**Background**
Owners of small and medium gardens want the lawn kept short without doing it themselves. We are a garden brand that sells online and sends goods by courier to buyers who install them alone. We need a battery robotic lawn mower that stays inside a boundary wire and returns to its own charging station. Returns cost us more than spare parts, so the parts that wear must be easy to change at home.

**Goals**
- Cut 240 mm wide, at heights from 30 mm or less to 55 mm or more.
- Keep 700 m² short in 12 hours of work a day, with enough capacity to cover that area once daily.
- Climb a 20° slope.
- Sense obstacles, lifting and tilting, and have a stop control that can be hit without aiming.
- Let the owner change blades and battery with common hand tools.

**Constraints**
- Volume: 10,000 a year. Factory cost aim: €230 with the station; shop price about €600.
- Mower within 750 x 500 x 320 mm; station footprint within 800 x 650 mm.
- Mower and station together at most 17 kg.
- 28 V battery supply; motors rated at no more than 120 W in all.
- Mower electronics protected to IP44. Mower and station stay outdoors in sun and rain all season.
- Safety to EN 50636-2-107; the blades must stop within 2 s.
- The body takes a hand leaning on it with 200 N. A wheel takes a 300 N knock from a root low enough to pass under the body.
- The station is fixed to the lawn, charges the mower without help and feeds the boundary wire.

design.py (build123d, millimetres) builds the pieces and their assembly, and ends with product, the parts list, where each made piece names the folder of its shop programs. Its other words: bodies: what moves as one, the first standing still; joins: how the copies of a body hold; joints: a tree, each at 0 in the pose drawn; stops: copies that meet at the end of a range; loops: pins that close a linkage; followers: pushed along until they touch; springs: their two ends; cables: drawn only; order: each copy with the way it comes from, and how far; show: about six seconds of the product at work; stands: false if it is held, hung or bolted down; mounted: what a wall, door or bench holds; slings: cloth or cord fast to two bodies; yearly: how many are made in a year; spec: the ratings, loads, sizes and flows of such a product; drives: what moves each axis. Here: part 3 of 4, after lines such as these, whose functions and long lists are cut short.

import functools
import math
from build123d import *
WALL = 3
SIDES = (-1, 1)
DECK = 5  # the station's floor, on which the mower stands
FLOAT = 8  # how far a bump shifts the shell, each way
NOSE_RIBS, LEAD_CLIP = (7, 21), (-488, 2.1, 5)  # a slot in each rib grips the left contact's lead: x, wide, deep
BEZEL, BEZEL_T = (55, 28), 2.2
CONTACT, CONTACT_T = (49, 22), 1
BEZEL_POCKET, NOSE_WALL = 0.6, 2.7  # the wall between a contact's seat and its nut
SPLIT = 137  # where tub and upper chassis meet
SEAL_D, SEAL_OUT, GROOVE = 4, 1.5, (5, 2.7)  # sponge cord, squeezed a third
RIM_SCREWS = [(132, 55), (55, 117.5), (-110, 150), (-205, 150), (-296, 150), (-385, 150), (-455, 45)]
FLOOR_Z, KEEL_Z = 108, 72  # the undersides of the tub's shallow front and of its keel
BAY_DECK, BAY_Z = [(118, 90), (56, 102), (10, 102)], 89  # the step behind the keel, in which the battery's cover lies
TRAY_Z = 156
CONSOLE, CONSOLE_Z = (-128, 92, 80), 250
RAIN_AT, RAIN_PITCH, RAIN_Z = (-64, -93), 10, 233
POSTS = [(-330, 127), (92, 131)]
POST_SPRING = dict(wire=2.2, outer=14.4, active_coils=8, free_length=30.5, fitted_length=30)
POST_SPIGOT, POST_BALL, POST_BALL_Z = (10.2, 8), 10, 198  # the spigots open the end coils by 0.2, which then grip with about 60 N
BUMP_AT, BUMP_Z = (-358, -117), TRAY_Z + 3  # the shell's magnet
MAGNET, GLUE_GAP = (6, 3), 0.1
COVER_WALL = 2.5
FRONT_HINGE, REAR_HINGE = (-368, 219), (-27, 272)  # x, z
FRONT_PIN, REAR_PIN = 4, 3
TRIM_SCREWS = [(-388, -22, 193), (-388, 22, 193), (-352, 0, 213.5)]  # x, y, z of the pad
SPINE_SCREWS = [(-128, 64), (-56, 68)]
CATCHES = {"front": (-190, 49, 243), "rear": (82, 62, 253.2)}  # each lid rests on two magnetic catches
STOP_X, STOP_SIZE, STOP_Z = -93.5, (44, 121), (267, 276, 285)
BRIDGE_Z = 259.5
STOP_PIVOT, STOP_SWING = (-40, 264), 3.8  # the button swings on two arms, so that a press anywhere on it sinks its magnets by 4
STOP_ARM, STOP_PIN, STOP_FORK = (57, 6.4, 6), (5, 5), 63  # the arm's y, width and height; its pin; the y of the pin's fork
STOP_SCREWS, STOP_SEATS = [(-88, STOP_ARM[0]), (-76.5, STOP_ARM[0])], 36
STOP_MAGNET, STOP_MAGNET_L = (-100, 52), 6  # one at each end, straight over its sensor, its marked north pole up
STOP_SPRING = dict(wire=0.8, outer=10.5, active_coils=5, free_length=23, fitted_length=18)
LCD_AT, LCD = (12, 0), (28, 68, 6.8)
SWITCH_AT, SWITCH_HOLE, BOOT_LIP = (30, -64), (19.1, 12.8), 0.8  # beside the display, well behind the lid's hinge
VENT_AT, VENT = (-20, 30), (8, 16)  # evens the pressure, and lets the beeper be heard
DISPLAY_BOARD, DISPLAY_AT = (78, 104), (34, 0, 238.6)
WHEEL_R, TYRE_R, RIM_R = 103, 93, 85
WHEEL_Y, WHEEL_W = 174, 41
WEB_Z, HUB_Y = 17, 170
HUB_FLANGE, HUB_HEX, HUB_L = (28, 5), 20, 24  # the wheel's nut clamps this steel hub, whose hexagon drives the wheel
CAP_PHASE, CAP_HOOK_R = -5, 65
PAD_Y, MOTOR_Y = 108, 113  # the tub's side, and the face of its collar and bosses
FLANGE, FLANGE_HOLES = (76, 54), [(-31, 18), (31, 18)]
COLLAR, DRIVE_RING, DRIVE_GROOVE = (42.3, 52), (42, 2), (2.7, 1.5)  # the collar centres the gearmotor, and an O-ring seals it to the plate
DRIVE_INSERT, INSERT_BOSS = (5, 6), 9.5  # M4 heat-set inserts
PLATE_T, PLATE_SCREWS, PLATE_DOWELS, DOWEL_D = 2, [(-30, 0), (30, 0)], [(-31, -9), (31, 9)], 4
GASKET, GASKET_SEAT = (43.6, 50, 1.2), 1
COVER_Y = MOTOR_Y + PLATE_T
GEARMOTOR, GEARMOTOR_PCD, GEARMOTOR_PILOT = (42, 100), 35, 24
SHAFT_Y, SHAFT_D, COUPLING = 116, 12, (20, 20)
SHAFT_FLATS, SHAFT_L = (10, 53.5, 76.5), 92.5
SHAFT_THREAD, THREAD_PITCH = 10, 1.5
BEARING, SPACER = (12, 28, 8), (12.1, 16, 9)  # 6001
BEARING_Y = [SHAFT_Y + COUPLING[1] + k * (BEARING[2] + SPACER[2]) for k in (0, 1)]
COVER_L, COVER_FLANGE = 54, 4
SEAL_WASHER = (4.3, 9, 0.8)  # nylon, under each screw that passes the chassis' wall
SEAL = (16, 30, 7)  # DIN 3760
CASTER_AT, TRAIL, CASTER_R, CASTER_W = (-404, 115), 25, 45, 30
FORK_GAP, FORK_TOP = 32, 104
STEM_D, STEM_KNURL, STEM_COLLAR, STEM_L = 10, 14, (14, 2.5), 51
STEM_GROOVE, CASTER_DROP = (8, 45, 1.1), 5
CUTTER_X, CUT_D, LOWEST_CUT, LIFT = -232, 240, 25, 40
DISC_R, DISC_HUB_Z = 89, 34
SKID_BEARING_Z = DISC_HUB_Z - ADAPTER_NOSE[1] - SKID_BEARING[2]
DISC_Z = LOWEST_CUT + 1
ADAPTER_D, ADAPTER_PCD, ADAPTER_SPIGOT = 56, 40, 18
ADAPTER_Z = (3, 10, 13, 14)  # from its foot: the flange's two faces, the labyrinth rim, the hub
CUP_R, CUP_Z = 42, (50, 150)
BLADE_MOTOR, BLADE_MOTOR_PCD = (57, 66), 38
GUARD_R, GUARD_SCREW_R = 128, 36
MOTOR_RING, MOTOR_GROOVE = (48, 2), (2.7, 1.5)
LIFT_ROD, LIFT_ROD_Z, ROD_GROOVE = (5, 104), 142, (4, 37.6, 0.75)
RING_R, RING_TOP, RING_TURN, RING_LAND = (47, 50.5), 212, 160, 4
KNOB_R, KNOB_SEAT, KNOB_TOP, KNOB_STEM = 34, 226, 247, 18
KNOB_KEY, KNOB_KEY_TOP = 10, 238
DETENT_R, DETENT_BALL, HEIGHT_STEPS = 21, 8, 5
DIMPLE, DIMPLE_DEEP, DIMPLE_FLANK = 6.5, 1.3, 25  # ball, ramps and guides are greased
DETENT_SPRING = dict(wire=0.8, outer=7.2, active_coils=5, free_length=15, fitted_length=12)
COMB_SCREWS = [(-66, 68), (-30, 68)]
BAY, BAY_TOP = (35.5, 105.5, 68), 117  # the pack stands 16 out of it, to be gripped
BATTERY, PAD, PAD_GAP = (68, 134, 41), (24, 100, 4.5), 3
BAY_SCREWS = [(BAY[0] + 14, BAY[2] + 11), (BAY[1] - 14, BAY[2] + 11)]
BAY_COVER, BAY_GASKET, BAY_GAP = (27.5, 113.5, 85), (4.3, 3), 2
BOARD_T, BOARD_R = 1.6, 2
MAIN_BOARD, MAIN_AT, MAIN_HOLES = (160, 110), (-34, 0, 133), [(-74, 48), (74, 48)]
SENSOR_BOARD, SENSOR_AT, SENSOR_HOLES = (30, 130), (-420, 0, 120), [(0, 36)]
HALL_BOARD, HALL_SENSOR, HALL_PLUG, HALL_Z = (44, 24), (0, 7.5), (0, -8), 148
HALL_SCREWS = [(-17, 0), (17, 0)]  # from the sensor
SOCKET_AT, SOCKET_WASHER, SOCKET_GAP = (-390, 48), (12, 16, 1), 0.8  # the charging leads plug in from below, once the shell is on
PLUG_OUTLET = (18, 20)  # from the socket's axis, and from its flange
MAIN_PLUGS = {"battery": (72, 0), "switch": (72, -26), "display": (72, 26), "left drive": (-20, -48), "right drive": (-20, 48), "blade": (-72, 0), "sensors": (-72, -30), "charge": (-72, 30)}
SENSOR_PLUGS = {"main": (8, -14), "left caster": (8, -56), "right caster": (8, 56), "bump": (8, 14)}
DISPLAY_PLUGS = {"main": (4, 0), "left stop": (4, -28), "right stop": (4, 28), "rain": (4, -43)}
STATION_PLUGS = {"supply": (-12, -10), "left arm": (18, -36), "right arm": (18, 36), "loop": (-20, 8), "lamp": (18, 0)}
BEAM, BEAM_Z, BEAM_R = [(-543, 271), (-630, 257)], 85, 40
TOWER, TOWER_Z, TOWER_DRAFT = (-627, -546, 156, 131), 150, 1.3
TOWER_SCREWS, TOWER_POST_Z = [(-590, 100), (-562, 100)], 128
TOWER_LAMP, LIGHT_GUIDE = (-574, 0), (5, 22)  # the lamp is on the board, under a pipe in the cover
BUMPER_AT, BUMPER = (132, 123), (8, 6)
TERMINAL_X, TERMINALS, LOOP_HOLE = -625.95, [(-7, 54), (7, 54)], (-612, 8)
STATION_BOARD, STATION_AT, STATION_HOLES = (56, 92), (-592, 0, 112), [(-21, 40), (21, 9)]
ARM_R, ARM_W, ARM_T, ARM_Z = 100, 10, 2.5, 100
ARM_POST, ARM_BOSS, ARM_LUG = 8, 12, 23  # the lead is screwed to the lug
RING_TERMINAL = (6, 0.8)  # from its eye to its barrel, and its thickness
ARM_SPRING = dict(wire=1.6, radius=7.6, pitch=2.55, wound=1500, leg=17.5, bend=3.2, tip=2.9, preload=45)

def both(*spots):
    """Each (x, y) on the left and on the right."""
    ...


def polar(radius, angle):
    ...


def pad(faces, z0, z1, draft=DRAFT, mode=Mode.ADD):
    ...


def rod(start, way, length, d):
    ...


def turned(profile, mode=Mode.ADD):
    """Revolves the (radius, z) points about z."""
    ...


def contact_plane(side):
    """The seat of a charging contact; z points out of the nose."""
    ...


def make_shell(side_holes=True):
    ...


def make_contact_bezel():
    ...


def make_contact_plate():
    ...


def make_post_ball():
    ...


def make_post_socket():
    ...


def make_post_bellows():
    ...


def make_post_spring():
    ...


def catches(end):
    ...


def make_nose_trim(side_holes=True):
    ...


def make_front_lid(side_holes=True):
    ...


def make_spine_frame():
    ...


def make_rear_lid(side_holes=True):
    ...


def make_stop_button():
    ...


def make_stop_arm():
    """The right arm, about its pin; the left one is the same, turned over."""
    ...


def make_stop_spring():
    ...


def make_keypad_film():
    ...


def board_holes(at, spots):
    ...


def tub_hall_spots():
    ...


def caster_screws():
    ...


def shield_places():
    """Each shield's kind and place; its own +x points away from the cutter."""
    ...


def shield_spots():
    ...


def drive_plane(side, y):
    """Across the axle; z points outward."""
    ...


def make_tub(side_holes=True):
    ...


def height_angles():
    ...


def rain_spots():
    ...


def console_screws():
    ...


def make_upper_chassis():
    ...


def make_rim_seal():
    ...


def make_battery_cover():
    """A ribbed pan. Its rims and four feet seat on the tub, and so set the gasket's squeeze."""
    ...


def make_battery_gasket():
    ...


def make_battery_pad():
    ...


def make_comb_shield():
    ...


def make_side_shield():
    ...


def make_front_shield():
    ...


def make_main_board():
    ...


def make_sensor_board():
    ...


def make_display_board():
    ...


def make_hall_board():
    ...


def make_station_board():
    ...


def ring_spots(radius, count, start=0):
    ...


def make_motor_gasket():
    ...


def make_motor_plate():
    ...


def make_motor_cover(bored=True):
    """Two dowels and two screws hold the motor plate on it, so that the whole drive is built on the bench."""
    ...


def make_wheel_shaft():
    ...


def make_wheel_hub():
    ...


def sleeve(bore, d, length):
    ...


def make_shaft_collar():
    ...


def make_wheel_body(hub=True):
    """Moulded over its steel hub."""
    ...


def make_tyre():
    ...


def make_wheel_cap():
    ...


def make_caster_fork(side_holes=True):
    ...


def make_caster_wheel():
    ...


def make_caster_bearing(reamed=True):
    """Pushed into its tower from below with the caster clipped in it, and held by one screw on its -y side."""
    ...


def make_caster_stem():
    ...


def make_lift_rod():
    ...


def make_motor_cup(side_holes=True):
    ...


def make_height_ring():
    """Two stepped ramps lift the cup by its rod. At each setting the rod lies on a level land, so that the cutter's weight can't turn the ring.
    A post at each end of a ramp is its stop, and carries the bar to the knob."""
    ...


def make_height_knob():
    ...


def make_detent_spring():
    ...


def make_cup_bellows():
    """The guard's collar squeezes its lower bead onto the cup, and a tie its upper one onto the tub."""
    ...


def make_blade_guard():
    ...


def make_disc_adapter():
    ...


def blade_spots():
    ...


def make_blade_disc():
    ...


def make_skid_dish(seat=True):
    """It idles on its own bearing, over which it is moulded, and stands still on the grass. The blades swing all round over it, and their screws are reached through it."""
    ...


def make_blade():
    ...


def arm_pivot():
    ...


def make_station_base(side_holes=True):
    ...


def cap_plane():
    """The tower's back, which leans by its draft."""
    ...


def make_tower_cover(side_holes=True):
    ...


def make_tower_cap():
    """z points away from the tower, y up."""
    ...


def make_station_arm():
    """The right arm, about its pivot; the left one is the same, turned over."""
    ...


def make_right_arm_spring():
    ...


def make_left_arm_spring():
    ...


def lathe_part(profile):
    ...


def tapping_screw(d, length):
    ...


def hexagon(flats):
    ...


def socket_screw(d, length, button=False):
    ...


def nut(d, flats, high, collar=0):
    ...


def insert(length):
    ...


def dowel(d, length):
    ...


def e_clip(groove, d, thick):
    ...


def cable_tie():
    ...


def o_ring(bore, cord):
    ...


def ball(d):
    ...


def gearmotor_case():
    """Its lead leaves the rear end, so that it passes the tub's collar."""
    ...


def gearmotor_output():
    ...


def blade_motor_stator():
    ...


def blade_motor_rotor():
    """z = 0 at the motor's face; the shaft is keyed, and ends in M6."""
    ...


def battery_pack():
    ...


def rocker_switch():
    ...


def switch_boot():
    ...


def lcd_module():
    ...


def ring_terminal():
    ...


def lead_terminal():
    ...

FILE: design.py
def charge_socket():
    """z points out of the tub, from the flange."""
    with BuildPart() as socket:
        turned([(0, -9), (6, -9), (6, 12), (4.2, 12), (4.2, 4), (0, 4)])
        pad(hexagon(16), 0, 3, 0)
    return socket.part


def charge_plug():
    reach, height = PLUG_OUTLET
    with BuildPart() as plug:
        turned([(0, 4.5), (4, 4.5), (4, 12), (6, 12), (6, 4), (7.5, 4), (7.5, 14), (6.5, 14), (6.5, height + 6), (0, height + 6)])
        add(rod((0, 0, height), (-1, 0, 0), reach, 9))
    return plug.part


# ======== Where the copies stand

UP, DOWN = (0, 0, 1), (0, 0, -1)
MOWER = Location((0, 0, DECK))


def on_floor(x, y, z, way=UP, spin=0):
    return Plane((x, y, z), x_dir=(0, 1, 0) if way[0] else (1, 0, 0), z_dir=way).location * Rot(0, 0, spin)


def at(x, y, z, way=UP, spin=0):
    """A place on the mower."""
    return MOWER * on_floor(x, y, z, way, spin)


def axle(side, y, spin=0):
    return MOWER * drive_plane(side, y).location * Rot(0, 0, spin)


def contact(side, z, way=UP):
    return MOWER * contact_plane(side).location * on_floor(0, 0, z, way)


def caster(side, x, y, z, way=UP):
    return at(CASTER_AT[0] + x, side * CASTER_AT[1] + y, z, way)


def cutter(x, y, z, way=UP, spin=0):
    return at(CUTTER_X + x, y, z, way, spin)


def hall_place(spot, z, plug_way):
    """A Hall board with its sensor at the spot, and its plug toward plug_way in y."""
    return on_floor(*spot, z, UP, 180 * (plug_way > 0)) * Pos(0, -HALL_SENSOR[1])


def tower_face(y, z):
    """A place on the tower's side toward the mower, which leans by its draft."""
    lean = math.tan(math.radians(TOWER_DRAFT))
    return Plane((TOWER[1] - (z - BEAM_Z) * lean, y, z), x_dir=(0, 1, 0), z_dir=(1, 0, lean)).location


def lead_place(side):
    """A contact's ring terminal, on the first nut; its barrel points to the middle."""
    return contact(side, -NOSE_WALL - M4_NUT, DOWN) * Rot(0, 0, 180 * (side > 0))


CONTACT_Z = BEZEL_T - BEZEL_POCKET
WASHER_Y, M4_NUT = HUB_Y + HUB_L, 3.2
FORK_SIDE = FORK_GAP / 2 + 3.6
DETENT_AT = polar(DETENT_R, height_angles()[0])

DETENT_Z = KNOB_SEAT - DIMPLE / 2 * math.tan(math.radians(DIMPLE_FLANK)) + DETENT_BALL / 2 / math.cos(math.radians(DIMPLE_FLANK))
STEM_Z = FORK_TOP - STEM_KNURL
ARM_TOP = ARM_Z + ARM_T + 0.3
ARM_LUGS = both((arm_pivot()[0], arm_pivot()[1] + ARM_LUG))
HALL_SPOTS = tub_hall_spots()
HALL_PLACES = [*(hall_place(spot, HALL_Z, -spot[1]) for spot in HALL_SPOTS), *(hall_place(spot, DISPLAY_AT[2], spot[1]) for spot in both(STOP_MAGNET))]
CATCH_SPOTS = [(x, y, z) for end, (_, _, z) in CATCHES.items() for x, y in catches(end)]
WASHER_T = SEAL_WASHER[2]

if __name__ == "__main__":
    st42, st29 = tapping_screw(4.2, 16), tapping_screw(2.9, 9.5)
    magnet, seal_washer = dowel(*MAGNET), sleeve(*SEAL_WASHER)
    inner_ring, outer_ring = sleeve(BEARING[0], 17.1, BEARING[2]), sleeve(17.2, BEARING[1], BEARING[2])
    blade_screw = lathe_part([(0, -8), (2, -8), (2, 0), (3, 0), (3, 1), (5.5, 1), (5.5, 2), (3.5, 3.2), (0, 3.2)])
    electrode = lathe_part([(0, -14), (1.5, -14), (1.5, 0), (2.2, 0), (2.2, 0.6), (0, 0.9)])
    terminal = lathe_part([(0, -9), (2, -9), (2, 0), (3.8, 0), (3.8, 4), (3, 4.8), (0, 4.8)])
    # The 698's balls run in the inner ring's groove; they and its seals are drawn with the outer ring
    raceway = [(5.75, 2), (5.1, 2.6), (5.1, 3.4), (5.75, 4)]
    skid_inner = lathe_part([(4, 0), (5.75, 0), *raceway, (5.75, 6), (4, 6)])
    skid_outer = lathe_part([(5.8, 0.3), (8.2, 0.3), (8.2, 0), (9.5, 0), (9.5, 6), (8.2, 6), (8.2, 5.7), (5.8, 5.7), *((r + 0.05, z) for r, z in reversed(raceway))])
    copies = lambda piece, places: [place * piece for place in places]
    assembly = Compound(children=[
        make_station_base(),  # Station base-1
        make_tower_cover(),  # Tower cover-1
        cap_plane().location * make_tower_cap(),  # Tower cap-1
        on_floor(*STATION_AT) * make_station_board(),  # Station board-1
        *copies(st42, [on_floor(x, y, STATION_AT[2] + BOARD_T) for x, y in board_holes(STATION_AT, both(*STATION_HOLES))]),  # Station board screw
        *copies(st42, [on_floor(x, y, TOWER_POST_Z - WALL, DOWN) for x, y in both(*TOWER_SCREWS)]),  # Tower screw
        on_floor(*TOWER_LAMP, TOWER_Z - 0.5, DOWN) * dowel(*LIGHT_GUIDE),  # Light guide-1
        *copies(lathe_part([(0, 0), (BUMPER[0] / 2, 0), (BUMPER[0] / 2 - 0.65, -BUMPER[1]), (0, -BUMPER[1])]), [tower_face(side * BUMPER_AT[0], BUMPER_AT[1]) * Rot(180, 0, 0) for side in SIDES]),  # Tower bumper
        *copies(terminal, [on_floor(TERMINAL_X, y, z, (-1, 0, 0)) for y, z in TERMINALS]),  # Loop terminal
        *copies(make_station_arm(), [on_floor(x, y, ARM_Z + ARM_T * (y < 0), UP if y > 0 else DOWN) for x, y in both(arm_pivot())]),  # Station arm
        on_floor(*both(arm_pivot())[0], BEAM_Z + ARM_SPRING["wire"] / 2 + 0.02) * make_left_arm_spring(),  # Left arm spring-1
        on_floor(*arm_pivot(), BEAM_Z + ARM_SPRING["wire"] / 2 + 0.02) * make_right_arm_spring(),  # Right arm spring-1
        *copies(sleeve(4.5, 35, 2), [on_floor(x, y, ARM_TOP) for x, y in both(arm_pivot())]),  # Arm washer
        *copies(st42, [on_floor(x, y, ARM_TOP + 2) for x, y in both(arm_pivot())]),  # Arm screw
        *copies(ring_terminal(), [on_floor(x, y, ARM_Z + ARM_T) for x, y in ARM_LUGS]),  # Ring terminal
        *copies(socket_screw(3, 8, True), [on_floor(x, y, ARM_Z + ARM_T + RING_TERMINAL[1]) for x, y in ARM_LUGS]),  # Terminal screw
        *copies(nut(3, 5.5, 2.4, 1.6), [on_floor(x, y, ARM_Z, DOWN) for x, y in ARM_LUGS]),  # Terminal nut

        MOWER * make_tub(),  # Tub-1
        MOWER * make_upper_chassis(),  # Upper chassis-1
        at(0, 0, SPLIT - GROOVE[1] / 2) * make_rim_seal(),  # Rim seal-1
        *copies(st42, [at(x, y, SPLIT + WALL) for x, y in both(*RIM_SCREWS)]),  # Rim screw
        MOWER * make_comb_shield(),  # Comb shield-1
        *copies(make_side_shield(), [MOWER * place for kind, place in shield_places() if kind == "side"]),  # Side shield
        MOWER * shield_places()[2][1] * make_front_shield(),  # Front shield-1
        *copies(st42, [*(at(x, y, FLOOR_Z - WALL, DOWN) for x, y in shield_spots()), *(at(x, y, KEEL_Z - WALL, DOWN) for x, y in both(*COMB_SCREWS))]),  # Shield screw
        at((BAY[0] + BAY[1]) / 2, 0, BAY_TOP - BATTERY[2] - PAD_GAP) * battery_pack(),  # Battery-1
        *copies(make_battery_pad(), [at(BAY[0] + 22, 0, BAY_TOP - (PAD[2] + PAD_GAP) / 2), at((BAY[0] + BAY[1]) / 2, 0, BAY_TOP - BATTERY[2] - PAD_GAP - (PAD[2] + PAD_GAP) / 2)]),  # Battery pad
        at(0, 0, BAY_Z - (BAY_GASKET[1] + BAY_GAP) / 2) * make_battery_gasket(),  # Battery gasket-1
        MOWER * make_battery_cover(),  # Battery cover-1
        *copies(st42, [at(x, y, BAY_Z - BAY_GAP - WALL, DOWN) for x, y in both(*BAY_SCREWS)]),  # Battery screw
        at(*MAIN_AT) * make_main_board(),  # Main board-1
        at(*SENSOR_AT) * make_sensor_board(),  # Sensor board-1
        at(*DISPLAY_AT) * make_display_board(),  # Display board-1
        *copies(make_hall_board(), [MOWER * place for place in HALL_PLACES]),  # Hall board
        *copies(st29, [at(x, y, z + BOARD_T) for (*spot, z), spots in [(MAIN_AT, both(*MAIN_HOLES)), (SENSOR_AT, both(*SENSOR_HOLES)), *(((*s, HALL_Z), HALL_SCREWS) for s in HALL_SPOTS)] for x, y in board_holes(spot, spots)]),  # Board screw
        *copies(st29, [at(x, y, DISPLAY_AT[2], DOWN) for x, y in console_screws()]),  # Console screw
        at(*LCD_AT, DISPLAY_AT[2] + BOARD_T) * lcd_module(),  # Display-1
        at(*DISPLAY_AT[:2], CONSOLE_Z) * make_keypad_film(),  # Keypad film-1
        at(*SWITCH_AT, CONSOLE_Z + BOOT_LIP) * rocker_switch(),  # Main switch-1
        at(*SWITCH_AT, CONSOLE_Z + BOOT_LIP) * switch_boot(),  # Switch boot-1
        at(*VENT_AT, CONSOLE_Z) * lathe_part([(0, 0), (VENT[1] / 2, 0), (VENT[1] / 2, 0.3), (0, 0.3)]),  # Vent membrane-1
        *copies(magnet, [at(x, y, z - 0.1, DOWN) for x, y, z in CATCH_SPOTS]),  # Catch magnet
        *copies(electrode, [at(x, y, RAIN_Z) for x, y in rain_spots()]),  # Rain electrode
        at(*SOCKET_AT, FLOOR_Z, DOWN) * sleeve(*SOCKET_WASHER),  # Socket seal-1
        at(*SOCKET_AT, FLOOR_Z - SOCKET_GAP, DOWN) * charge_socket(),  # Charge socket-1
        at(*SOCKET_AT, FLOOR_Z + WALL) * nut(12, 17, 4),  # Socket nut-1
        at(*SOCKET_AT, FLOOR_Z - SOCKET_GAP, DOWN) * charge_plug(),  # Charge plug-1

        *copies(gearmotor_case(), [axle(side, MOTOR_Y) for side in SIDES]),  # Gearmotor
        *copies(gearmotor_output(), [axle(side, MOTOR_Y, CAP_PHASE) for side in SIDES]),  # Gearmotor shaft
        *copies(make_motor_plate(), [axle(side, MOTOR_Y) for side in SIDES]),  # Motor plate
        *copies(socket_screw(4, 8, True), [axle(side, MOTOR_Y + PLATE_T) * Pos(spot) for side in SIDES for spot in ring_spots(GEARMOTOR_PCD / 2, 4, 45)]),  # Gearmotor screw
        *copies(o_ring(*DRIVE_RING), [axle(side, MOTOR_Y - DRIVE_GROOVE[1] / 2) for side in SIDES]),  # Drive seal
        *copies(make_motor_gasket(), [axle(side, COVER_Y + (GASKET_SEAT - GASKET[2]) / 2) for side in SIDES]),  # Motor gasket
        *copies(make_motor_cover(), [axle(side, COVER_Y) for side in SIDES]),  # Motor cover
        *copies(st29, [axle(side, MOTOR_Y) * on_floor(x, y, 0, DOWN) for side in SIDES for x, y in PLATE_SCREWS]),  # Plate screw
        *copies(socket_screw(4, 12, True), [axle(side, COVER_Y + COVER_FLANGE) * Pos(spot) for side in SIDES for spot in both(*FLANGE_HOLES)]),  # Cover screw
        *copies(insert(DRIVE_INSERT[1]), [axle(side, MOTOR_Y) * Pos(spot) for side in SIDES for spot in both(*FLANGE_HOLES)]),  # Drive insert
        *copies(make_wheel_shaft(), [axle(side, SHAFT_Y, CAP_PHASE) for side in SIDES]),  # Wheel shaft
        *copies(inner_ring, [axle(side, y) for side in SIDES for y in BEARING_Y]),  # Bearing inner ring
        *copies(outer_ring, [axle(side, y) for side in SIDES for y in BEARING_Y]),  # Bearing outer ring
        *copies(make_shaft_collar(), [axle(side, y + BEARING[2]) for side in SIDES for y in BEARING_Y]),  # Shaft collar
        *copies(lathe_part([(8, 5), (8, 7), (15.02, 7), (15.02, 0), (13.5, 0), (13.5, 5.5), (9.5, 5.5)]), [axle(side, COVER_Y + COVER_L - SEAL[2]) for side in SIDES]),  # Shaft seal
        *copies(make_wheel_hub(), [axle(side, HUB_Y, CAP_PHASE) for side in SIDES]),  # Wheel hub
        *copies(make_wheel_body(), [axle(side, WHEEL_Y, CAP_PHASE) for side in SIDES]),  # Wheel body
        *copies(make_tyre(), [axle(side, WHEEL_Y, CAP_PHASE) for side in SIDES]),  # Tyre
        *copies(sleeve(10.5, 30, 2.5), [axle(side, WASHER_Y) for side in SIDES]),  # Wheel washer
        *copies(nut(10, 16, 8.4, 3), [axle(side, WASHER_Y + 2.5) for side in SIDES]),  # Wheel nut
        *copies(make_wheel_cap(), [axle(side, WHEEL_Y, CAP_PHASE) for side in SIDES]),  # Wheel cap

        *copies(make_caster_fork(), [caster(side, 0, 0, 0) for side in SIDES]),  # Caster fork
        *copies(make_caster_stem(), [caster(side, 0, 0, STEM_Z) for side in SIDES]),  # Caster stem
        *copies(make_caster_bearing(), [caster(side, 0, 0, 0) * Rot(0, 0, 180 * (side < 0)) for side in SIDES]),  # Caster bearing
        *copies(st42, [at(x, y, FLOOR_Z - WALL, DOWN) for x, y in caster_screws()]),  # Caster screw
        *copies(e_clip(STEM_GROOVE[0], 16, 1), [caster(side, 0, 0, STEM_Z + STEM_GROOVE[1] + 0.05) for side in SIDES]),  # Caster clip
        *copies(magnet, [caster(side, 0, 0, STEM_Z + STEM_L) for side in SIDES]),  # Lift magnet
        *copies(make_caster_wheel(), [caster(side, TRAIL, 0, CASTER_R, (0, 1, 0)) for side in SIDES]),  # Caster wheel
        *copies(sleeve(6.2, 10, FORK_GAP), [caster(side, TRAIL, -FORK_GAP / 2, CASTER_R, (0, 1, 0)) for side in SIDES]),  # Caster sleeve
        *copies(socket_screw(6, 50, True), [caster(side, TRAIL, side * FORK_SIDE, CASTER_R, (0, side, 0)) for side in SIDES]),  # Caster axle
        *copies(nut(6, 10, 5.2, 1.8), [caster(side, TRAIL, -side * FORK_SIDE, CASTER_R, (0, -side, 0)) for side in SIDES]),  # Caster nut

        cutter(0, 0, 0) * make_motor_cup(),  # Motor cup-1
        cutter(0, 0, CUP_Z[0] + WALL) * blade_motor_stator(),  # Blade motor-1
        cutter(0, 0, CUP_Z[0] + WALL) * blade_motor_rotor(),  # Blade motor shaft-1
        cutter(0, 0, CUP_Z[0] + WALL - MOTOR_GROOVE[1] / 2) * o_ring(*MOTOR_RING),  # Motor seal-1
        *copies(socket_screw(4, 8, True), [cutter(x, y, CUP_Z[0], DOWN) for x, y in ring_spots(BLADE_MOTOR_PCD / 2, 4, 45)]),  # Blade motor screw
        cutter(0, 0, 0) * make_blade_guard(),  # Blade guard-1
        *copies(st42, [cutter(x, y, CUP_Z[0] - WALL, DOWN) for x, y in ring_spots(GUARD_SCREW_R, 3, 30)]),  # Guard screw
        cutter(0, 0, CUP_Z[0]) * make_cup_bellows(),  # Cup bellows-1
        cutter(0, 0, FLOOR_Z - 4.1, UP, 90) * cable_tie(),  # Bellows tie-1
        cutter(0, 0, LIFT_ROD_Z, (1, 0, 0)) * make_lift_rod(),  # Lift rod-1
        *copies(e_clip(ROD_GROOVE[0], 9, 0.7), [cutter(side * (ROD_GROOVE[1] + 0.025), 0, LIFT_ROD_Z, (side, 0, 0), -90 * side) for side in SIDES]),  # Rod clip
        cutter(0, 0, 0) * make_height_ring(),  # Height ring-1
        cutter(0, 0, 0) * make_height_knob(),  # Height knob-1
        cutter(0, 0, KNOB_KEY_TOP + 3) * st42,  # Knob screw-1
        cutter(0, 0, KNOB_SEAT - 2.5) * o_ring(KNOB_STEM - 0.35, 2),  # Knob seal-1
        cutter(*DETENT_AT, DETENT_Z) * ball(DETENT_BALL),  # Detent ball-1
        cutter(*DETENT_AT, KNOB_TOP - 2.9 - DETENT_SPRING["fitted_length"]) * make_detent_spring(),  # Detent spring-1
        cutter(0, 0, DISC_HUB_Z) * make_disc_adapter(),  # Disc adapter-1
        cutter(0, 0, SKID_BEARING_Z, DOWN) * sleeve(6.4, 11, 1.6),  # Adapter washer-1
        cutter(0, 0, SKID_BEARING_Z - 1.6, DOWN) * nut(6, 10, 5.2, 1.8),  # Adapter nut-1
        cutter(0, 0, 0) * make_blade_disc(),  # Blade disc-1
        cutter(0, 0, 0) * make_skid_dish(),  # Skid dish-1
        cutter(0, 0, SKID_BEARING_Z) * skid_inner,  # Skid inner ring-1
        cutter(0, 0, SKID_BEARING_Z) * skid_outer,  # Skid outer ring-1
        *copies(sleeve(6.4, 12, 1.6), [cutter(x, y, DISC_HUB_Z, DOWN) for x, y in ring_spots(ADAPTER_PCD / 2, 3)]),  # Disc washer
        *copies(socket_screw(6, 12, True), [cutter(x, y, DISC_HUB_Z - 1.6, DOWN) for x, y in ring_spots(ADAPTER_PCD / 2, 3)]),  # Disc screw
        *copies(insert(8), [cutter(x, y, DISC_Z, DOWN) for x, y in blade_spots()]),  # Blade insert
        *copies(make_blade(), [cutter(x, y, LOWEST_CUT, UP, 60 + 120 * k) for k, (x, y) in enumerate(blade_spots())]),  # Blade
        *copies(blade_screw, [cutter(x, y, DISC_Z, DOWN) for x, y in blade_spots()]),  # Blade screw

        MOWER * make_nose_trim(),  # Nose trim-1
        *copies(seal_washer, [at(x, y, z - 8, DOWN) for x, y, z in TRIM_SCREWS]),  # Trim washer
        *copies(tapping_screw(4.2, 19), [at(x, y, z - 8 - WASHER_T, DOWN) for x, y, z in TRIM_SCREWS]),  # Trim screw
        MOWER * make_front_lid(),  # Front lid-1
        *copies(dowel(FRONT_PIN, 24), [at(FRONT_HINGE[0], side * 38.5, FRONT_HINGE[1], (0, side, 0)) for side in SIDES]),  # Front hinge pin
        MOWER * make_spine_frame(),  # Spine frame-1
        *copies(seal_washer, [at(x, y, CONSOLE_Z - WALL, DOWN) for x, y in both(*SPINE_SCREWS)]),  # Spine washer
        *copies(st42, [at(x, y, CONSOLE_Z - WALL - WASHER_T, DOWN) for x, y in both(*SPINE_SCREWS)]),  # Spine screw
        MOWER * make_rear_lid(),  # Rear lid-1
        *copies(dowel(REAR_PIN, 16), [at(REAR_HINGE[0], side * 41, REAR_HINGE[1], (0, side, 0)) for side in SIDES]),  # Rear hinge pin
        *copies(magnet, [at(x, y, z + 0.1) for x, y, z in CATCH_SPOTS]),  # Lid magnet
        at(STOP_X, 0, 0) * make_stop_button(),  # Stop button-1
        *copies(make_stop_spring(), [at(x, y, BRIDGE_Z + COVER_WALL) for x, y in both((STOP_X, STOP_SEATS))]),  # Stop spring
        *copies(make_stop_arm(), [at(STOP_PIVOT[0], side * STOP_ARM[0], STOP_PIVOT[1], (0, 0, side)) for side in SIDES]),  # Stop arm
        *copies(tapping_screw(2.9, 13), [at(x, y, STOP_Z[0] - STOP_ARM[2], DOWN) for x, y in both(*STOP_SCREWS)]),  # Stop screw
        *copies(dowel(MAGNET[0], STOP_MAGNET_L), [at(x, y, CONSOLE_Z + 5) for x, y in both(STOP_MAGNET)]),  # Stop magnet

        MOWER * make_shell(),  # Shell-1
        *copies(make_post_spring(), [at(x, y, TRAY_Z) for x, y in both(*POSTS)]),  # Post spring
        *copies(make_post_bellows(), [at(x, y, TRAY_Z) for x, y in both(*POSTS)]),  # Post bellows
        *copies(make_post_ball(), [at(x, y, TRAY_Z + POST_SPRING["fitted_length"]) for x, y in both(*POSTS)]),  # Post ball
        *copies(make_post_socket(), [at(x, y, POST_BALL_Z) for x, y in both(*POSTS)]),  # Post socket
        at(*BUMP_AT, BUMP_Z) * magnet,  # Bump magnet-1
        *copies(make_contact_bezel(), [contact(side, 0) for side in SIDES]),  # Contact bezel
        *copies(make_contact_plate(), [contact(side, CONTACT_Z) for side in SIDES]),  # Contact plate
        *copies(dowel(4, 16), [contact(side, CONTACT_Z + CONTACT_T, DOWN) for side in SIDES]),  # Contact stud
        *copies(nut(4, 7, M4_NUT), [contact(side, -NOSE_WALL, DOWN) for side in SIDES]),  # Stud nut
        *copies(lead_terminal(), [lead_place(side) for side in SIDES]),  # Lead terminal
        *copies(nut(4, 7, M4_NUT, 1.8), [lead_place(side) * Pos(Z=RING_TERMINAL[1]) for side in SIDES]),  # Contact nut
    ])


# ======== The product

BLACK, GREY, RED, SILVER = "#2c2c2c plastic", "#4c4c4c plastic", "#c8241e plastic", "#e4e4e6 paint"
MADE = {
    "Station base": ("PP-GF30", "#333333 plastic"), "Tower cover": ("ASA", "#333333 plastic"), "Tower cap": ("TPE", "#333333 plastic"),
    "Station arm": ("stainless steel 304", "stainless steel"), "Left arm spring": ("stainless spring steel 301", "stainless steel"), "Right arm spring": ("stainless spring steel 301", "stainless steel"),
    "Tub": ("PP-GF30", BLACK), "Upper chassis": ("ASA", RED), "Comb shield": ("PP-GF30", BLACK), "Side shield": ("PP-GF30", BLACK), "Front shield": ("PP-GF30", BLACK),
    "Battery cover": ("PP-GF30", BLACK), "Battery gasket": ("foam", "black rubber"), "Battery pad": ("foam", "black rubber"), "Keypad film": ("PET", "clear"),
    **{f"{kind} board": ("FR4", "#1c6b38 plastic") for kind in ("Main", "Sensor", "Display", "Hall", "Station")},
    "Motor plate": ("galvanised steel DX51D", "zinc steel"), "Motor gasket": ("rubber EPDM", "black rubber"), "Motor cover": ("PA6-GF30", BLACK),
    "Wheel shaft": ("steel C45", "zinc steel"), "Shaft collar": ("stainless steel 303", "stainless steel"), "Wheel hub": ("sintered steel", "zinc steel"),
    "Wheel body": ("PP-GF30", RED), "Tyre": ("TPE", "#242424 plastic"), "Wheel cap": ("ASA", BLACK),
    "Caster fork": ("PA6-GF30", BLACK), "Caster stem": ("cold-heading steel C10C", "zinc steel"), "Caster wheel": ("PP", BLACK), "Caster bearing": ("acetal (POM)", BLACK),
    "Motor cup": ("PBT-GF30", BLACK), "Blade guard": ("PP-GF30", BLACK), "Cup bellows": ("rubber EPDM", "black rubber"),
    "Lift rod": ("stainless steel 303", "stainless steel"), "Height ring": ("acetal (POM)", "white plastic"), "Height knob": ("ASA", BLACK), "Detent spring": ("stainless steel 304", "stainless steel"),
    "Disc adapter": ("aluminium 6061-T6", "aluminium"), "Blade disc": ("PA6-GF30", BLACK), "Skid dish": ("PA6-GF30", BLACK), "Blade": ("stainless steel 420", "stainless steel"),
    "Nose trim": ("ABS", SILVER), "Spine frame": ("ABS", SILVER), "Front lid": ("ASA", GREY), "Rear lid": ("ASA", GREY),
    "Stop button": ("ASA", "#d8332c plastic"), "Stop arm": ("PA6-GF30", BLACK), "Stop spring": ("stainless steel 304", "stainless steel"),
    "Shell": ("ASA", "#383838 plastic"), "Post spring": ("stainless steel 304", "stainless steel"), "Post bellows": ("rubber EPDM", "#77777f plastic"),
    "Post ball": ("acetal (POM)", "white plastic"), "Post socket": ("rubber EPDM", "black rubber"),
    "Contact bezel": ("ASA", RED), "Contact plate": ("brass C260", "nickel"),
}
PIECES = {name: {"folder": name.lower().replace(" ", "_"), "material": material, "finish": finish} for name, (material, finish) in MADE.items()}


def thread(d, pitch, spots, z0, z1, male=False):
    return [{"male": male, "d": d, "pitch": pitch, "from": [x, y, z0], "to": [x, y, z1]} for x, y in spots]


PIECES["Wheel shaft"]["threads"] = thread(SHAFT_THREAD, THREAD_PITCH, [(0, 0)], SHAFT_FLATS[2], SHAFT_L, True)
PIECES["Disc adapter"]["threads"] = thread(6, 1, ring_spots(ADAPTER_PCD / 2, 3), *ADAPTER_Z[:2])
GEARMOTOR_NAME = "brushless geared motor 42 mm, 24 V 25 W, 100:1, 30 rpm, keyed 12 mm shaft, with Hall sensors and an 8-pole plug on a 50 mm lead"
BLADE_MOTOR_NAME = "brushless motor 57 mm, 24 V 70 W, 3000 rpm, with Hall sensors"
# The M4 and M6 screws in tapped holes carry a locking patch, and the main switch is rated for 10 A at 28 V; the standards' names leave that out
PIECES |= {
    **{f"{use} screw": {"bought": "TAPPING 4.2x16"} for use in ("Station board", "Tower", "Arm", "Rim", "Shield", "Battery", "Guard", "Knob", "Spine", "Caster")},
    **{f"{use} magnet": {"bought": "MAGNET 6x3"} for use in ("Lift", "Bump", "Lid", "Catch")},
    **{f"{use} washer": {"bought": "NYLON M4"} for use in ("Trim", "Spine")},
    **{name: {"bought": standard} for name, standard in {
        "Board screw": "TAPPING 2.9x9.5", "Plate screw": "TAPPING 2.9x9.5", "Console screw": "TAPPING 2.9x9.5", "Trim screw": "TAPPING 4.2x19", "Gearmotor screw": "ISO7380 M4x8", "Blade motor screw": "ISO7380 M4x8",
        "Cover screw": "ISO7380 M4x12", "Drive insert": "INSERT M4x6", "Drive seal": "ORING 42x2", "Stop screw": "TAPPING 2.9x13", "Stop magnet": "MAGNET 6x6",
        "Stud nut": "ISO4032 M4", "Contact nut": "ISO10511 M4",
        "Terminal screw": "ISO7380 M3x8", "Terminal nut": "ISO10511 M3", "Rod clip": "DIN6799 4", "Wheel nut": "ISO7040 M10",
        "Caster clip": "DIN6799 8", "Caster axle": "ISO7380 M6x50", "Caster nut": "ISO7040 M6", "Adapter nut": "ISO7040 M6", "Disc screw": "ISO7380 M6x12", "Disc washer": "ISO7089 M6",
        "Detent ball": "BALL 8", "Motor seal": "ORING 48x2", "Knob seal": "ORING 17.65x2", "Main switch": "SWITCH rocker", "Tower bumper": "FOOT 8x6",
    }.items()},
    "Gearmotor": {"bought": GEARMOTOR_NAME, "material": "steel", "finish": "steel", "grams": 765, "threads": thread(4, 0.7, ring_spots(GEARMOTOR_PCD / 2, 4, 45), 0, -8)},
    "Gearmotor shaft": {"bought": GEARMOTOR_NAME, "material": "steel", "finish": "steel", "grams": 15},
    "Blade motor": {"bought": BLADE_MOTOR_NAME, "material": "steel", "finish": "blackened steel", "grams": 780, "threads": thread(4, 0.7, ring_spots(BLADE_MOTOR_PCD / 2, 4, 45), 0, 8)},
    "Blade motor shaft": {"bought": BLADE_MOTOR_NAME, "material": "steel", "finish": "steel", "grams": 50, "threads": thread(6, 1, [(0, 0)], -26, -35.7, True)},
    "Battery": {"bought": "lithium-ion pack 28 V 3 Ah 84 Wh, 7S2P 18650, with protection board, thermistor and keyed socket", "material": "PVC", "finish": "#2a5db0 plastic", "grams": 900},
    "Display": {"bought": "LCD module 128 x 32, 3.3 V", "material": "glass", "finish": "#8a9a78 plastic", "grams": 18},
    **{f"Bearing {ring} ring": {"bought": "ball bearing 6001-2RS 12x28x8", "material": "steel", "finish": "steel", "grams": grams} for ring, grams in (("inner", 7), ("outer", 15))},
    **{f"Skid {ring} ring": {"bought": "ball bearing 698-2RS 8x19x6", "material": "steel", "finish": "steel", "grams": grams} for ring, grams in (("inner", 2), ("outer", 5))},
    "Rim seal": {"bought": "silicone sponge cord 4 mm, joined to a ring", "material": "silicone", "finish": "white plastic"},
    "Shaft seal": {"bought": "rotary shaft seal DIN 3760 16x30x7", "material": "rubber NBR", "finish": "black rubber", "grams": 5},
    "Switch boot": {"bought": "sealing boot for a 21x15 rocker switch", "material": "silicone", "finish": "clear"},
    "Vent membrane": {"bought": "self-adhesive vent membrane 16 mm, on a polyester backing", "material": "PET", "finish": "white plastic"},
    "Bellows tie": {"bought": "cable tie 3.6x370", "material": "PA6", "finish": BLACK, "flexible": True},
    "Caster sleeve": {"bought": "spacer sleeve 6.2x10x32", "material": "steel", "finish": "zinc steel"},
    "Adapter washer": {"bought": "washer 11x6.4x1.6", "material": "steel", "finish": "zinc steel"},
    "Wheel washer": {"bought": "washer 30x10.5x2.5", "material": "steel", "finish": "zinc steel"},
    "Arm washer": {"bought": "washer 35x4.5x2", "material": "steel", "finish": "zinc steel"},
    "Blade insert": {"bought": "INSERT M4x8"},
    "Contact stud": {"bought": "STUD M4x16", "material": "stainless steel 304", "finish": "stainless steel"},  # its head lies in the contact's face, out in the rain
    "Blade screw": {"bought": "mower blade shoulder screw M4x8, shoulder 6x1, with locking patch", "material": "steel", "finish": "zinc steel", "threads": thread(4, 0.7, [(0, 0)], 0, -8, True)},
    "Charge socket": {"bought": "sealed panel socket M12, keyed, 2 poles, 4 A, with leads", "material": "brass C360", "finish": "nickel", "threads": [*thread(12, 1, [(0, 0)], 0, -9, True), *thread(12, 1, [(0, 0)], 3, 12, True)]},
    "Charge plug": {"bought": "sealed angled plug M12, keyed, 2 poles, 4 A, moulded onto its leads", "material": "PVC", "finish": BLACK, "threads": thread(12, 1, [(0, 0)], 4, 12)},
    "Socket seal": {"bought": "rubber sealing washer 12x16x1", "material": "rubber NBR", "finish": "black rubber"},
    "Socket nut": {"bought": "panel nut M12x1", "material": "brass C360", "finish": "nickel", "threads": thread(12, 1, [(0, 0)], 0, 4)},
    "Lead terminal": {"bought": "crimp ring terminal M4, with a sleeve that grips the lead", "material": "copper", "finish": "zinc steel"},
    "Ring terminal": {"bought": "crimp ring terminal M3, angled, with a sleeve that grips the lead", "material": "copper", "finish": "zinc steel"},
    **{f"{end} hinge pin": {"bought": f"knurled hinge pin {d}x{length}", "material": "stainless steel 304", "finish": "stainless steel"} for end, d, length in (("Front", FRONT_PIN, 24), ("Rear", REAR_PIN, 16))},
    "Light guide": {"bought": "light pipe 5x22", "material": "PC", "finish": "clear"},
    "Rain electrode": {"bought": "knurled contact pin 3x14", "material": "stainless steel 304", "finish": "blackened steel"},
    "Loop terminal": {"bought": "wire terminal post with knurled shank 4 mm, 3 A", "material": "brass C360", "finish": BLACK},
}

COUNTS = {
    **dict.fromkeys((
        "Loop terminal", "Station arm", "Arm washer", "Arm screw", "Side shield", "Battery pad", "Rain electrode", "Gearmotor", "Gearmotor shaft", "Motor plate", "Motor cover",
        "Wheel shaft", "Drive seal", "Motor gasket", "Shaft seal", "Wheel hub", "Wheel body", "Tyre", "Wheel washer", "Wheel nut", "Wheel cap", "Caster fork", "Caster stem", "Caster clip", "Lift magnet",
        "Caster wheel", "Caster sleeve", "Caster axle", "Caster nut", "Front hinge pin", "Rear hinge pin", "Stop spring", "Stop arm", "Tower bumper", "Stud nut", "Lead terminal",
        "Contact bezel", "Contact plate", "Contact stud", "Contact nut", "Ring terminal", "Terminal screw", "Terminal nut", "Caster bearing", "Caster screw", "Rod clip", "Stop magnet"), 2),
    **dict.fromkeys(("Guard screw", "Disc screw", "Blade insert", "Blade", "Blade screw", "Disc washer", "Trim screw", "Trim washer"), 3),
    **dict.fromkeys((
        "Station board screw", "Tower screw", "Battery screw", "Plate screw", "Stop screw", "Bearing inner ring", "Bearing outer ring", "Shaft collar", "Lid magnet", "Catch magnet",
        "Blade motor screw", "Spine screw", "Spine washer", "Post spring", "Post bellows", "Post ball", "Post socket"), 4),
    "Rim screw": 14, "Shield screw": 10, "Board screw": 12, "Console screw": 8, "Hall board": 5, "Gearmotor screw": 8, "Cover screw": 8, "Drive insert": 8,
}
HANDS = ("left", "right")


def every(*names):
    return [f"{name}-{k + 1}" for name in names for k in range(COUNTS.get(name, 1))]


def of_side(k, *names):
    """The copies on the left (0) or on the right (1)."""
    return [copy for name in names for copy in every(name)[k * COUNTS[name] // 2:(k + 1) * COUNTS[name] // 2]]


def joined(first, second, how):
    """Each copy of the first piece with its share of the second."""
    a, b = every(first), every(second)
    return [[copy, b[k * len(b) // len(a)], how] for k, copy in enumerate(a)]


def up(x, y, z):
    """A point of the mower, as it stands in the station."""
    return [x, y, z + DECK]


def put(copies, way=UP, travel=40):
    return {"put": copies, "from": list(way), "travel": travel}


def group(name, steps, way=UP, travel=100):
    return [{"group": name, "steps": steps}, put([f"@{name}"], way, travel)]


def first(name):
    return {"put": [name]}


def drive_steps(k):
    """Bearings and seal are pressed in against the bare shaft; the gearmotor then slides into its coupling."""
    out, inward, own = (0, SIDES[k], 0), (0, -SIDES[k], 0), functools.partial(of_side, k)
    bearing = lambda n: [own("Bearing inner ring")[n], own("Bearing outer ring")[n]]
    return [
        put(own("Drive insert"), out),
        *group(f"{HANDS[k]} drive", [
            first(*own("Motor cover")),
            *group(f"{HANDS[k]} axle", [first(*own("Wheel shaft")), put(bearing(0), out, 90), put(own("Shaft collar")[:1], out, 90)], inward, 110),
            put(bearing(1), out, 70), put(own("Shaft collar")[1:], out, 60), put(own("Shaft seal"), out, 60), put(own("Motor gasket"), inward),
            *group(f"{HANDS[k]} motor", [{"put": own("Gearmotor", "Gearmotor shaft")}, put(own("Motor plate"), out), put(own("Gearmotor screw"), out)], inward),
            put(own("Plate screw"), inward, 120), put(own("Drive seal"), inward, 120)], out, 130),
        put(own("Cover screw"), out)]

def wheel_steps(k):
    out, own = (0, SIDES[k], 0), functools.partial(of_side, k)
    return [*group(f"{HANDS[k]} wheel", [first(*own("Wheel hub")), put(own("Wheel body"), out), put(own("Tyre"), out, 50)], out, 60), put(own("Wheel washer"), out), put(own("Wheel nut"), out), put(own("Wheel cap"), out)]


def caster_steps(k):
    out, inward, own = (0, SIDES[k], 0), (0, -SIDES[k], 0), functools.partial(of_side, k)
    return [
        *group(f"{HANDS[k]} caster", [
            first(*own("Caster fork")), put(own("Caster stem")), *group(f"{HANDS[k]} caster wheel", [first(*own("Caster wheel")), put(own("Caster sleeve"), out)], DOWN, 60),
            put(own("Caster axle"), out, 60), put(own("Caster nut"), inward), put(own("Caster bearing"), UP, 50), put(own("Caster clip"), (-1, 0, 0), 20), put(own("Lift magnet"))], DOWN, 60),
        put(own("Caster screw"), DOWN, 110)]


def contact_steps(k):
    out, own = contact_plane(SIDES[k]).z_dir, functools.partial(of_side, k)
    return [put(own("Contact bezel"), out), *group(f"{HANDS[k]} contact", [first(*own("Contact plate")), put(own("Contact stud"), out)], out, 30),
            *(put(own(name), -out, 15) for name in ("Stud nut", "Lead terminal", "Contact nut"))]


ORDER = [
    first("Station base-1"), put(every("Loop terminal"), (-1, 0, 0)), put(every("Left arm spring", "Right arm spring")),
    *(step for k, hand in enumerate(HANDS) for step in group(f"{hand} arm", [first(*of_side(k, "Station arm")), put(of_side(k, "Ring terminal")), put(of_side(k, "Terminal screw")), put(of_side(k, "Terminal nut"), DOWN)])),
    put(every("Arm washer")), put(every("Arm screw")),
    put(every("Station board")), put(every("Station board screw")),
    *group("tower", [first("Tower cover-1"), put(every("Light guide")), put(every("Tower bumper"), tower_face(0, BEAM_Z).z_axis.direction)]), put(every("Tower screw"), DOWN, 140), put(every("Tower cap"), cap_plane().z_dir),
    *group("mower", [
        first("Tub-1"), put(every("Side shield", "Front shield", "Comb shield"), DOWN, 100), put(every("Shield screw"), DOWN, 100),
        *group("cutter", [first("Motor cup-1"), put(every("Motor seal"), UP, 110), put(every("Blade motor", "Blade motor shaft"), UP, 140), put(every("Blade motor screw"), DOWN)], UP, 180),
        put(every("Height ring"), UP, 100), {"put": every("Lift rod"), "path": [[110, 0, 0], [0, 0, 100]]}, put(every("Rod clip"), UP, 80),
        put(every("Cup bellows"), DOWN, 90), {"put": every("Bellows tie"), "in_place": "tied"}, put(every("Blade guard"), DOWN), put(every("Guard screw"), DOWN),
        *group("disc", [
            first("Blade disc-1"), put(every("Blade insert"), DOWN), put(every("Blade"), DOWN), put(every("Blade screw"), DOWN),
            put(every("Disc adapter")), put(every("Disc washer"), DOWN), put(every("Disc screw"), DOWN)], DOWN, 40),
        *group("dish", [{"put": every("Skid inner ring", "Skid outer ring")}, put(every("Skid dish"), DOWN)], DOWN, 40),
        put(every("Adapter washer"), DOWN), put(every("Adapter nut"), DOWN),
        *drive_steps(0), *drive_steps(1), *caster_steps(0), *caster_steps(1),
        put(every("Socket seal"), DOWN, 100), put(every("Charge socket"), DOWN, 100), put(every("Socket nut")),
        put([*every("Main board", "Sensor board"), *every("Hall board")[:3]]), put(every("Board screw")), put(every("Rim seal")),
        *group("top", [
            first("Upper chassis-1"), put(every("Rain electrode", "Keypad film", "Vent membrane", "Catch magnet")),
            *group("switch", [first("Main switch-1"), {"put": every("Switch boot"), "in_place": "opened"}]),
            *group("console", [first("Display board-1"), put(every("Display"))], DOWN, 120), put(every("Hall board")[3:], DOWN, 120), put(every("Console screw"), DOWN, 120),
            put(every("Nose trim")), put(every("Trim washer"), DOWN, 90), put(every("Trim screw"), DOWN, 90),
            *group("spine", [
                first("Spine frame-1"), put(every("Stop spring")), *group("button", [first("Stop button-1"), put(every("Stop magnet"), DOWN)]),
                put(every("Stop arm"), DOWN), put(every("Stop screw"), DOWN),
                *group("rear lid", [first("Rear lid-1"), put(every("Lid magnet")[2:], DOWN), *(put(of_side(k, "Rear hinge pin"), (0, side, 0), 50) for k, side in enumerate(SIDES))], DOWN, 50)]),
            put(every("Spine washer"), DOWN, 120), put(every("Spine screw"), DOWN, 120)], UP, 120),
        put(every("Rim screw"), UP, 130), put(every("Knob seal")),
        *group("knob", [first("Height knob-1"), put(every("Detent spring"), DOWN), put(every("Detent ball"), DOWN)]), put(every("Knob screw")),
        *group("front lid", [first("Front lid-1"), put(every("Lid magnet")[:2], DOWN)], UP, 60), *(put(of_side(k, "Front hinge pin"), (0, side, 0), 110) for k, side in enumerate(SIDES)),
        *group("battery", [first("Battery-1"), put(["Battery pad-1"]), put(["Battery pad-2"], DOWN)], DOWN, 110),
        *group("battery cover", [first("Battery cover-1"), put(every("Battery gasket"))], DOWN, 70), put(every("Battery screw"), DOWN, 70),
        *wheel_steps(0), *wheel_steps(1),
        put(every("Post spring"), UP, 100), put(every("Post bellows"), UP, 100), put(every("Post ball"), UP, 100),
        {"group": "shell", "steps": [first("Shell-1"), put(every("Post socket", "Bump magnet"), DOWN, 170), *contact_steps(0), *contact_steps(1)]},
        {"put": ["@shell"], "path": [[0, 0, 11], [5, 0, 0], [0, 0, 250]]}, put(every("Charge plug"), DOWN, 100),
    ], (1, 0, 0), 620),
]

BODIES = {
    "station": every("Station base", "Tower cover", "Tower cap", "Station board", "Station board screw", "Tower screw", "Light guide", "Tower bumper", "Loop terminal", "Left arm spring", "Right arm spring", "Arm washer", "Arm screw"),
    **{f"{hand} arm": of_side(k, "Station arm", "Ring terminal", "Terminal screw", "Terminal nut") for k, hand in enumerate(HANDS)},
    **{f"{hand} wheel": of_side(k, "Gearmotor shaft", "Wheel shaft", "Bearing inner ring", "Shaft collar", "Wheel hub", "Wheel body", "Tyre", "Wheel washer", "Wheel nut", "Wheel cap") for k, hand in enumerate(HANDS)},
    **{f"{hand} caster": of_side(k, "Caster fork", "Caster stem", "Caster clip", "Lift magnet", "Caster sleeve", "Caster axle", "Caster nut") for k, hand in enumerate(HANDS)},
    **{f"{hand} caster wheel": of_side(k, "Caster wheel") for k, hand in enumerate(HANDS)},
    "cutter": every("Motor cup", "Blade motor", "Motor seal", "Blade motor screw", "Blade guard", "Guard screw", "Lift rod", "Rod clip"),
    "disc": every("Blade motor shaft", "Disc adapter", "Adapter washer", "Adapter nut", "Blade disc", "Skid inner ring", "Disc washer", "Disc screw", "Blade insert", "Blade screw"),
    "dish": every("Skid dish", "Skid outer ring"),
    **{f"blade {k}": [copy] for k, copy in enumerate(every("Blade"), 1)},
    "knob": every("Height ring", "Height knob", "Knob screw", "Detent spring"),
    "detent": every("Detent ball"),
    "front lid": every("Front lid", "Front hinge pin") + every("Lid magnet")[:2],
    "rear lid": every("Rear lid", "Rear hinge pin") + every("Lid magnet")[2:],
    "button": every("Stop button", "Stop arm", "Stop screw", "Stop magnet"),
    **{f"post {k}": [copy] for k, copy in enumerate(every("Post ball"), 1)},
    "shell": every("Shell", "Post socket", "Bump magnet", "Contact bezel", "Contact plate", "Contact stud", "Stud nut", "Lead terminal", "Contact nut"),
}
BODIES["chassis"] = [copy for copy in every(*PIECES) if not any(copy in copies for copies in BODIES.values())]

CLEAR_OF_DOCK, LID_OPEN, ARM_SWING = 620, {"front": 101.6, "rear": 119.3}, (-2.1, 9.2)
POST_KNEE = TRAY_Z + POST_SPRING["fitted_length"] / 2
POST_LEAN = round(math.degrees(math.asin((FLOAT + 0.07) / (POST_BALL_Z - POST_KNEE))), 1)  # with the ribs' draft
OUT = {"travel.slide": CLEAR_OF_DOCK}


def joint(name, kind, on, moves, point, axis, span=None, **words):
    return {"name": name, "type": kind, "on": on, "moves": moves, "at": list(point), "axis": list(axis), **({"range": span} if span else {}), **words}


JOINTS = [
    # The mower only stands on the station and drives where it will
    joint("travel", "turn-slide", "station", "chassis", up(0, 0, 0), (1, 0, 0), {"slide": [0, 1000], "turn": [-180, 180]}, about=UP, after=OUT, lifts_off=True, comes_out=True),
    *(joint(f"{hand} wheel", "hinge", "chassis", f"{hand} wheel", up(0, side * BEARING_Y[1], WHEEL_R), (0, 1, 0)) for hand, side in zip(HANDS, SIDES)),
    *(joint(f"{hand} caster", "turn-slide", "chassis", f"{hand} caster", up(*spot, FLOOR_Z), UP, {"slide": [-CASTER_DROP, 0], "turn": [-180, 180]}) for hand, spot in zip(HANDS, both(CASTER_AT))),
    *(joint(f"{hand} caster wheel", "hinge", f"{hand} caster", f"{hand} caster wheel", up(x + TRAIL, y, CASTER_R), (0, 1, 0)) for hand, (x, y) in zip(HANDS, both(CASTER_AT))),
    joint("knob", "hinge", "chassis", "knob", up(CUTTER_X, 0, KNOB_SEAT), UP, [0, RING_TURN], holds_by=["Detent ball-1", "Upper chassis-1"], after={"front lid": LID_OPEN["front"]}),
    joint("detent", "slide", "knob", "detent", up(CUTTER_X + DETENT_AT[0], DETENT_AT[1], DETENT_Z), UP, [0, KNOB_SEAT + DETENT_BALL / 2 - DETENT_Z]),
    joint("height", "slide", "chassis", "cutter", up(CUTTER_X, 0, FLOOR_Z), UP, [0, LIFT]),
    joint("blade disc", "hinge", "cutter", "disc", up(CUTTER_X, 0, CUP_Z[0]), UP),
    joint("skid dish", "hinge", "disc", "dish", up(CUTTER_X, 0, SKID_BEARING_Z), UP),
    *(joint(f"blade {k}", "hinge", "disc", f"blade {k}", up(CUTTER_X + x, y, LOWEST_CUT), UP) for k, (x, y) in enumerate(blade_spots(), 1)),
    # The springs bend every way, and ribs stop the shell after a shorter float sideways; only the way along x is listed
    *(joint(f"post {k}", "hinge", "chassis", f"post {k}", up(x, y, POST_KNEE), (0, 1, 0), [-POST_LEAN, POST_LEAN], flexes=f"Post spring-{k}") for k, (x, y) in enumerate(both(*POSTS), 1)),
    # A ball in a rubber socket like the three under "loops"
    joint("shell", "hinge", "post 1", "shell", up(*both(*POSTS)[0], POST_BALL_Z), (0, 1, 0), [-POST_LEAN, POST_LEAN]),
    *(joint(f"{end} lid", "hinge", "chassis", f"{end} lid", up(x, 0, z), (0, -1, 0), [0, LID_OPEN[end]], holds_by=[f"Lid magnet-{k}", f"Catch magnet-{k}"])
      for end, k, (x, z) in (("front", 1, FRONT_HINGE), ("rear", 3, REAR_HINGE))),
    joint("stop", "hinge", "chassis", "button", up(STOP_PIVOT[0], 0, STOP_PIVOT[1]), (0, -1, 0), [0, STOP_SWING]),
    *(joint(f"{hand} arm", "hinge", "station", f"{hand} arm", (*spot, ARM_Z), (0, 0, side), list(ARM_SWING)) for hand, side, spot in zip(HANDS, SIDES, both(arm_pivot()))),
]


def spring(copy, first_end, second_end):
    return {"copy": copy, "from": list(first_end), "to": list(second_end)}


def arm_spring_ends(side):
    (x, y), s = arm_pivot(), ARM_SPRING
    angle = s["wound"] % 360 - 90
    tip = Vector(x, y) + Vector(polar(s["radius"], angle)) + Vector(polar(s["leg"], angle + 90))
    return [x - s["leg"], side * (y - s["radius"]), BEAM_Z + s["wire"] / 2], [tip.X, side * tip.Y, ARM_Z + ARM_T]


SPRINGS = [
    *(spring(f"Post spring-{k}", ("chassis", up(x, y, TRAY_Z)), (f"post {k}", up(x, y, TRAY_Z + POST_SPRING["fitted_length"]))) for k, (x, y) in enumerate(both(*POSTS), 1)),
    # The bellows folds as the cutter rises, and pushes back with about 8 N
    spring("Cup bellows-1", ("chassis", up(CUTTER_X, 0, FLOOR_Z)), ("cutter", up(CUTTER_X, 0, CUP_Z[0]))),
    *(spring(copy, ("chassis", up(x, y, BRIDGE_Z + COVER_WALL)), ("button", up(x, y, BRIDGE_Z + COVER_WALL + STOP_SPRING["fitted_length"]))) for copy, (x, y) in zip(every("Stop spring"), both((STOP_X, STOP_SEATS)))),
    spring("Detent spring-1", *((body, up(CUTTER_X + DETENT_AT[0], DETENT_AT[1], KNOB_TOP - 2.9 - drop)) for body, drop in (("knob", 0), ("detent", DETENT_SPRING["fitted_length"])))),
    *(spring(f"{hand.title()} arm spring-1", *zip(("station", f"{hand} arm"), arm_spring_ends(side))) for hand, side in zip(HANDS, SIDES)),
]


def cable(d, colour, *runs):
    """runs: a body's name, then its points. The cable passes each point heading from the one before to the one after."""
    points, body = [], None
    for item in runs:
        if isinstance(item, str):
            body = item
        else:
            points.append((body, Vector(item) + Vector(0, 0, 0 if body.endswith(("station", "arm")) else DECK)))
    ways = [(points[min(k + 1, len(points) - 1)][1] - points[max(k - 1, 0)][1]).normalized() for k in range(len(points))]
    return {"d": d, "finish": f"{colour} rubber", "through": [[body, [round(v, 1) for v in point], [round(v, 2) for v in way]] for (body, point), way in zip(points, ways)]}


def plug(board, spot, rise=0):
    """A point over a connector; a negative rise, under it."""
    x, y, *_ = spot
    return board[0] + x, board[1] + y, board[2] + rise + (BOARD_T if rise >= 0 else 0)


def main_plug(name, rise=0):
    return plug(MAIN_AT, MAIN_PLUGS[name], rise)


def sensor_plug(name, rise=0):
    return plug(SENSOR_AT, SENSOR_PLUGS[name], rise)


def display_plug(name, drop=0.1):
    return plug(DISPLAY_AT, DISPLAY_PLUGS[name], -drop)


def station_plug(name, drop=0.1):
    return plug(STATION_AT, STATION_PLUGS[name], -drop)


def hall_plug(k, drop=0.1):
    return tuple((HALL_PLACES[k] * Pos(*HALL_PLUG, -drop)).position)


def lead_end(side, past=0):
    """In the barrel of a contact's ring terminal."""
    return tuple((MOWER.inverse() * lead_place(side) * Pos(11 + past, 0, 1.8)).position)


def charge_lead(side):
    """From a contact along the inside of the nose, and close under the tub to the plug; the left one crosses over in the ribs' clips."""
    (x, y), (reach, drop), (clip, _, deep) = SOCKET_AT, PLUG_OUTLET, LEAD_CLIP
    crossing = [(clip, k, KEEL_Z - 4 + deep) for k in (-38, -24, 24, 34)] + [(-478, 48, 78)] if side < 0 else [(-468, 68, 90)]
    outlet = [(x - reach - past, y + side * 1.2, FLOOR_Z - SOCKET_GAP - drop) for past in (30, 8, 0)]
    return ["shell", lead_end(side), lead_end(side, 6), lead_end(side, 12), *crossing, "chassis", *outlet]


def drive_lead(side):
    """From the gearmotor's rear end; the two leads pass one above the other.
    The motor's own lead ends in a plug at the fourth point; the rest is long enough to draw that plug out through the collar."""
    end, z = MOTOR_Y - GEARMOTOR[1], WHEEL_R + 8 * side
    return [(-8, side * end, z), (-8.3, side * (end - 3), z), (-25, -side * 6, z), (-46, side * 6, z), (-54, side * 42, WHEEL_R), (-54, side * 82, 128), (-54, side * 66, 166)]
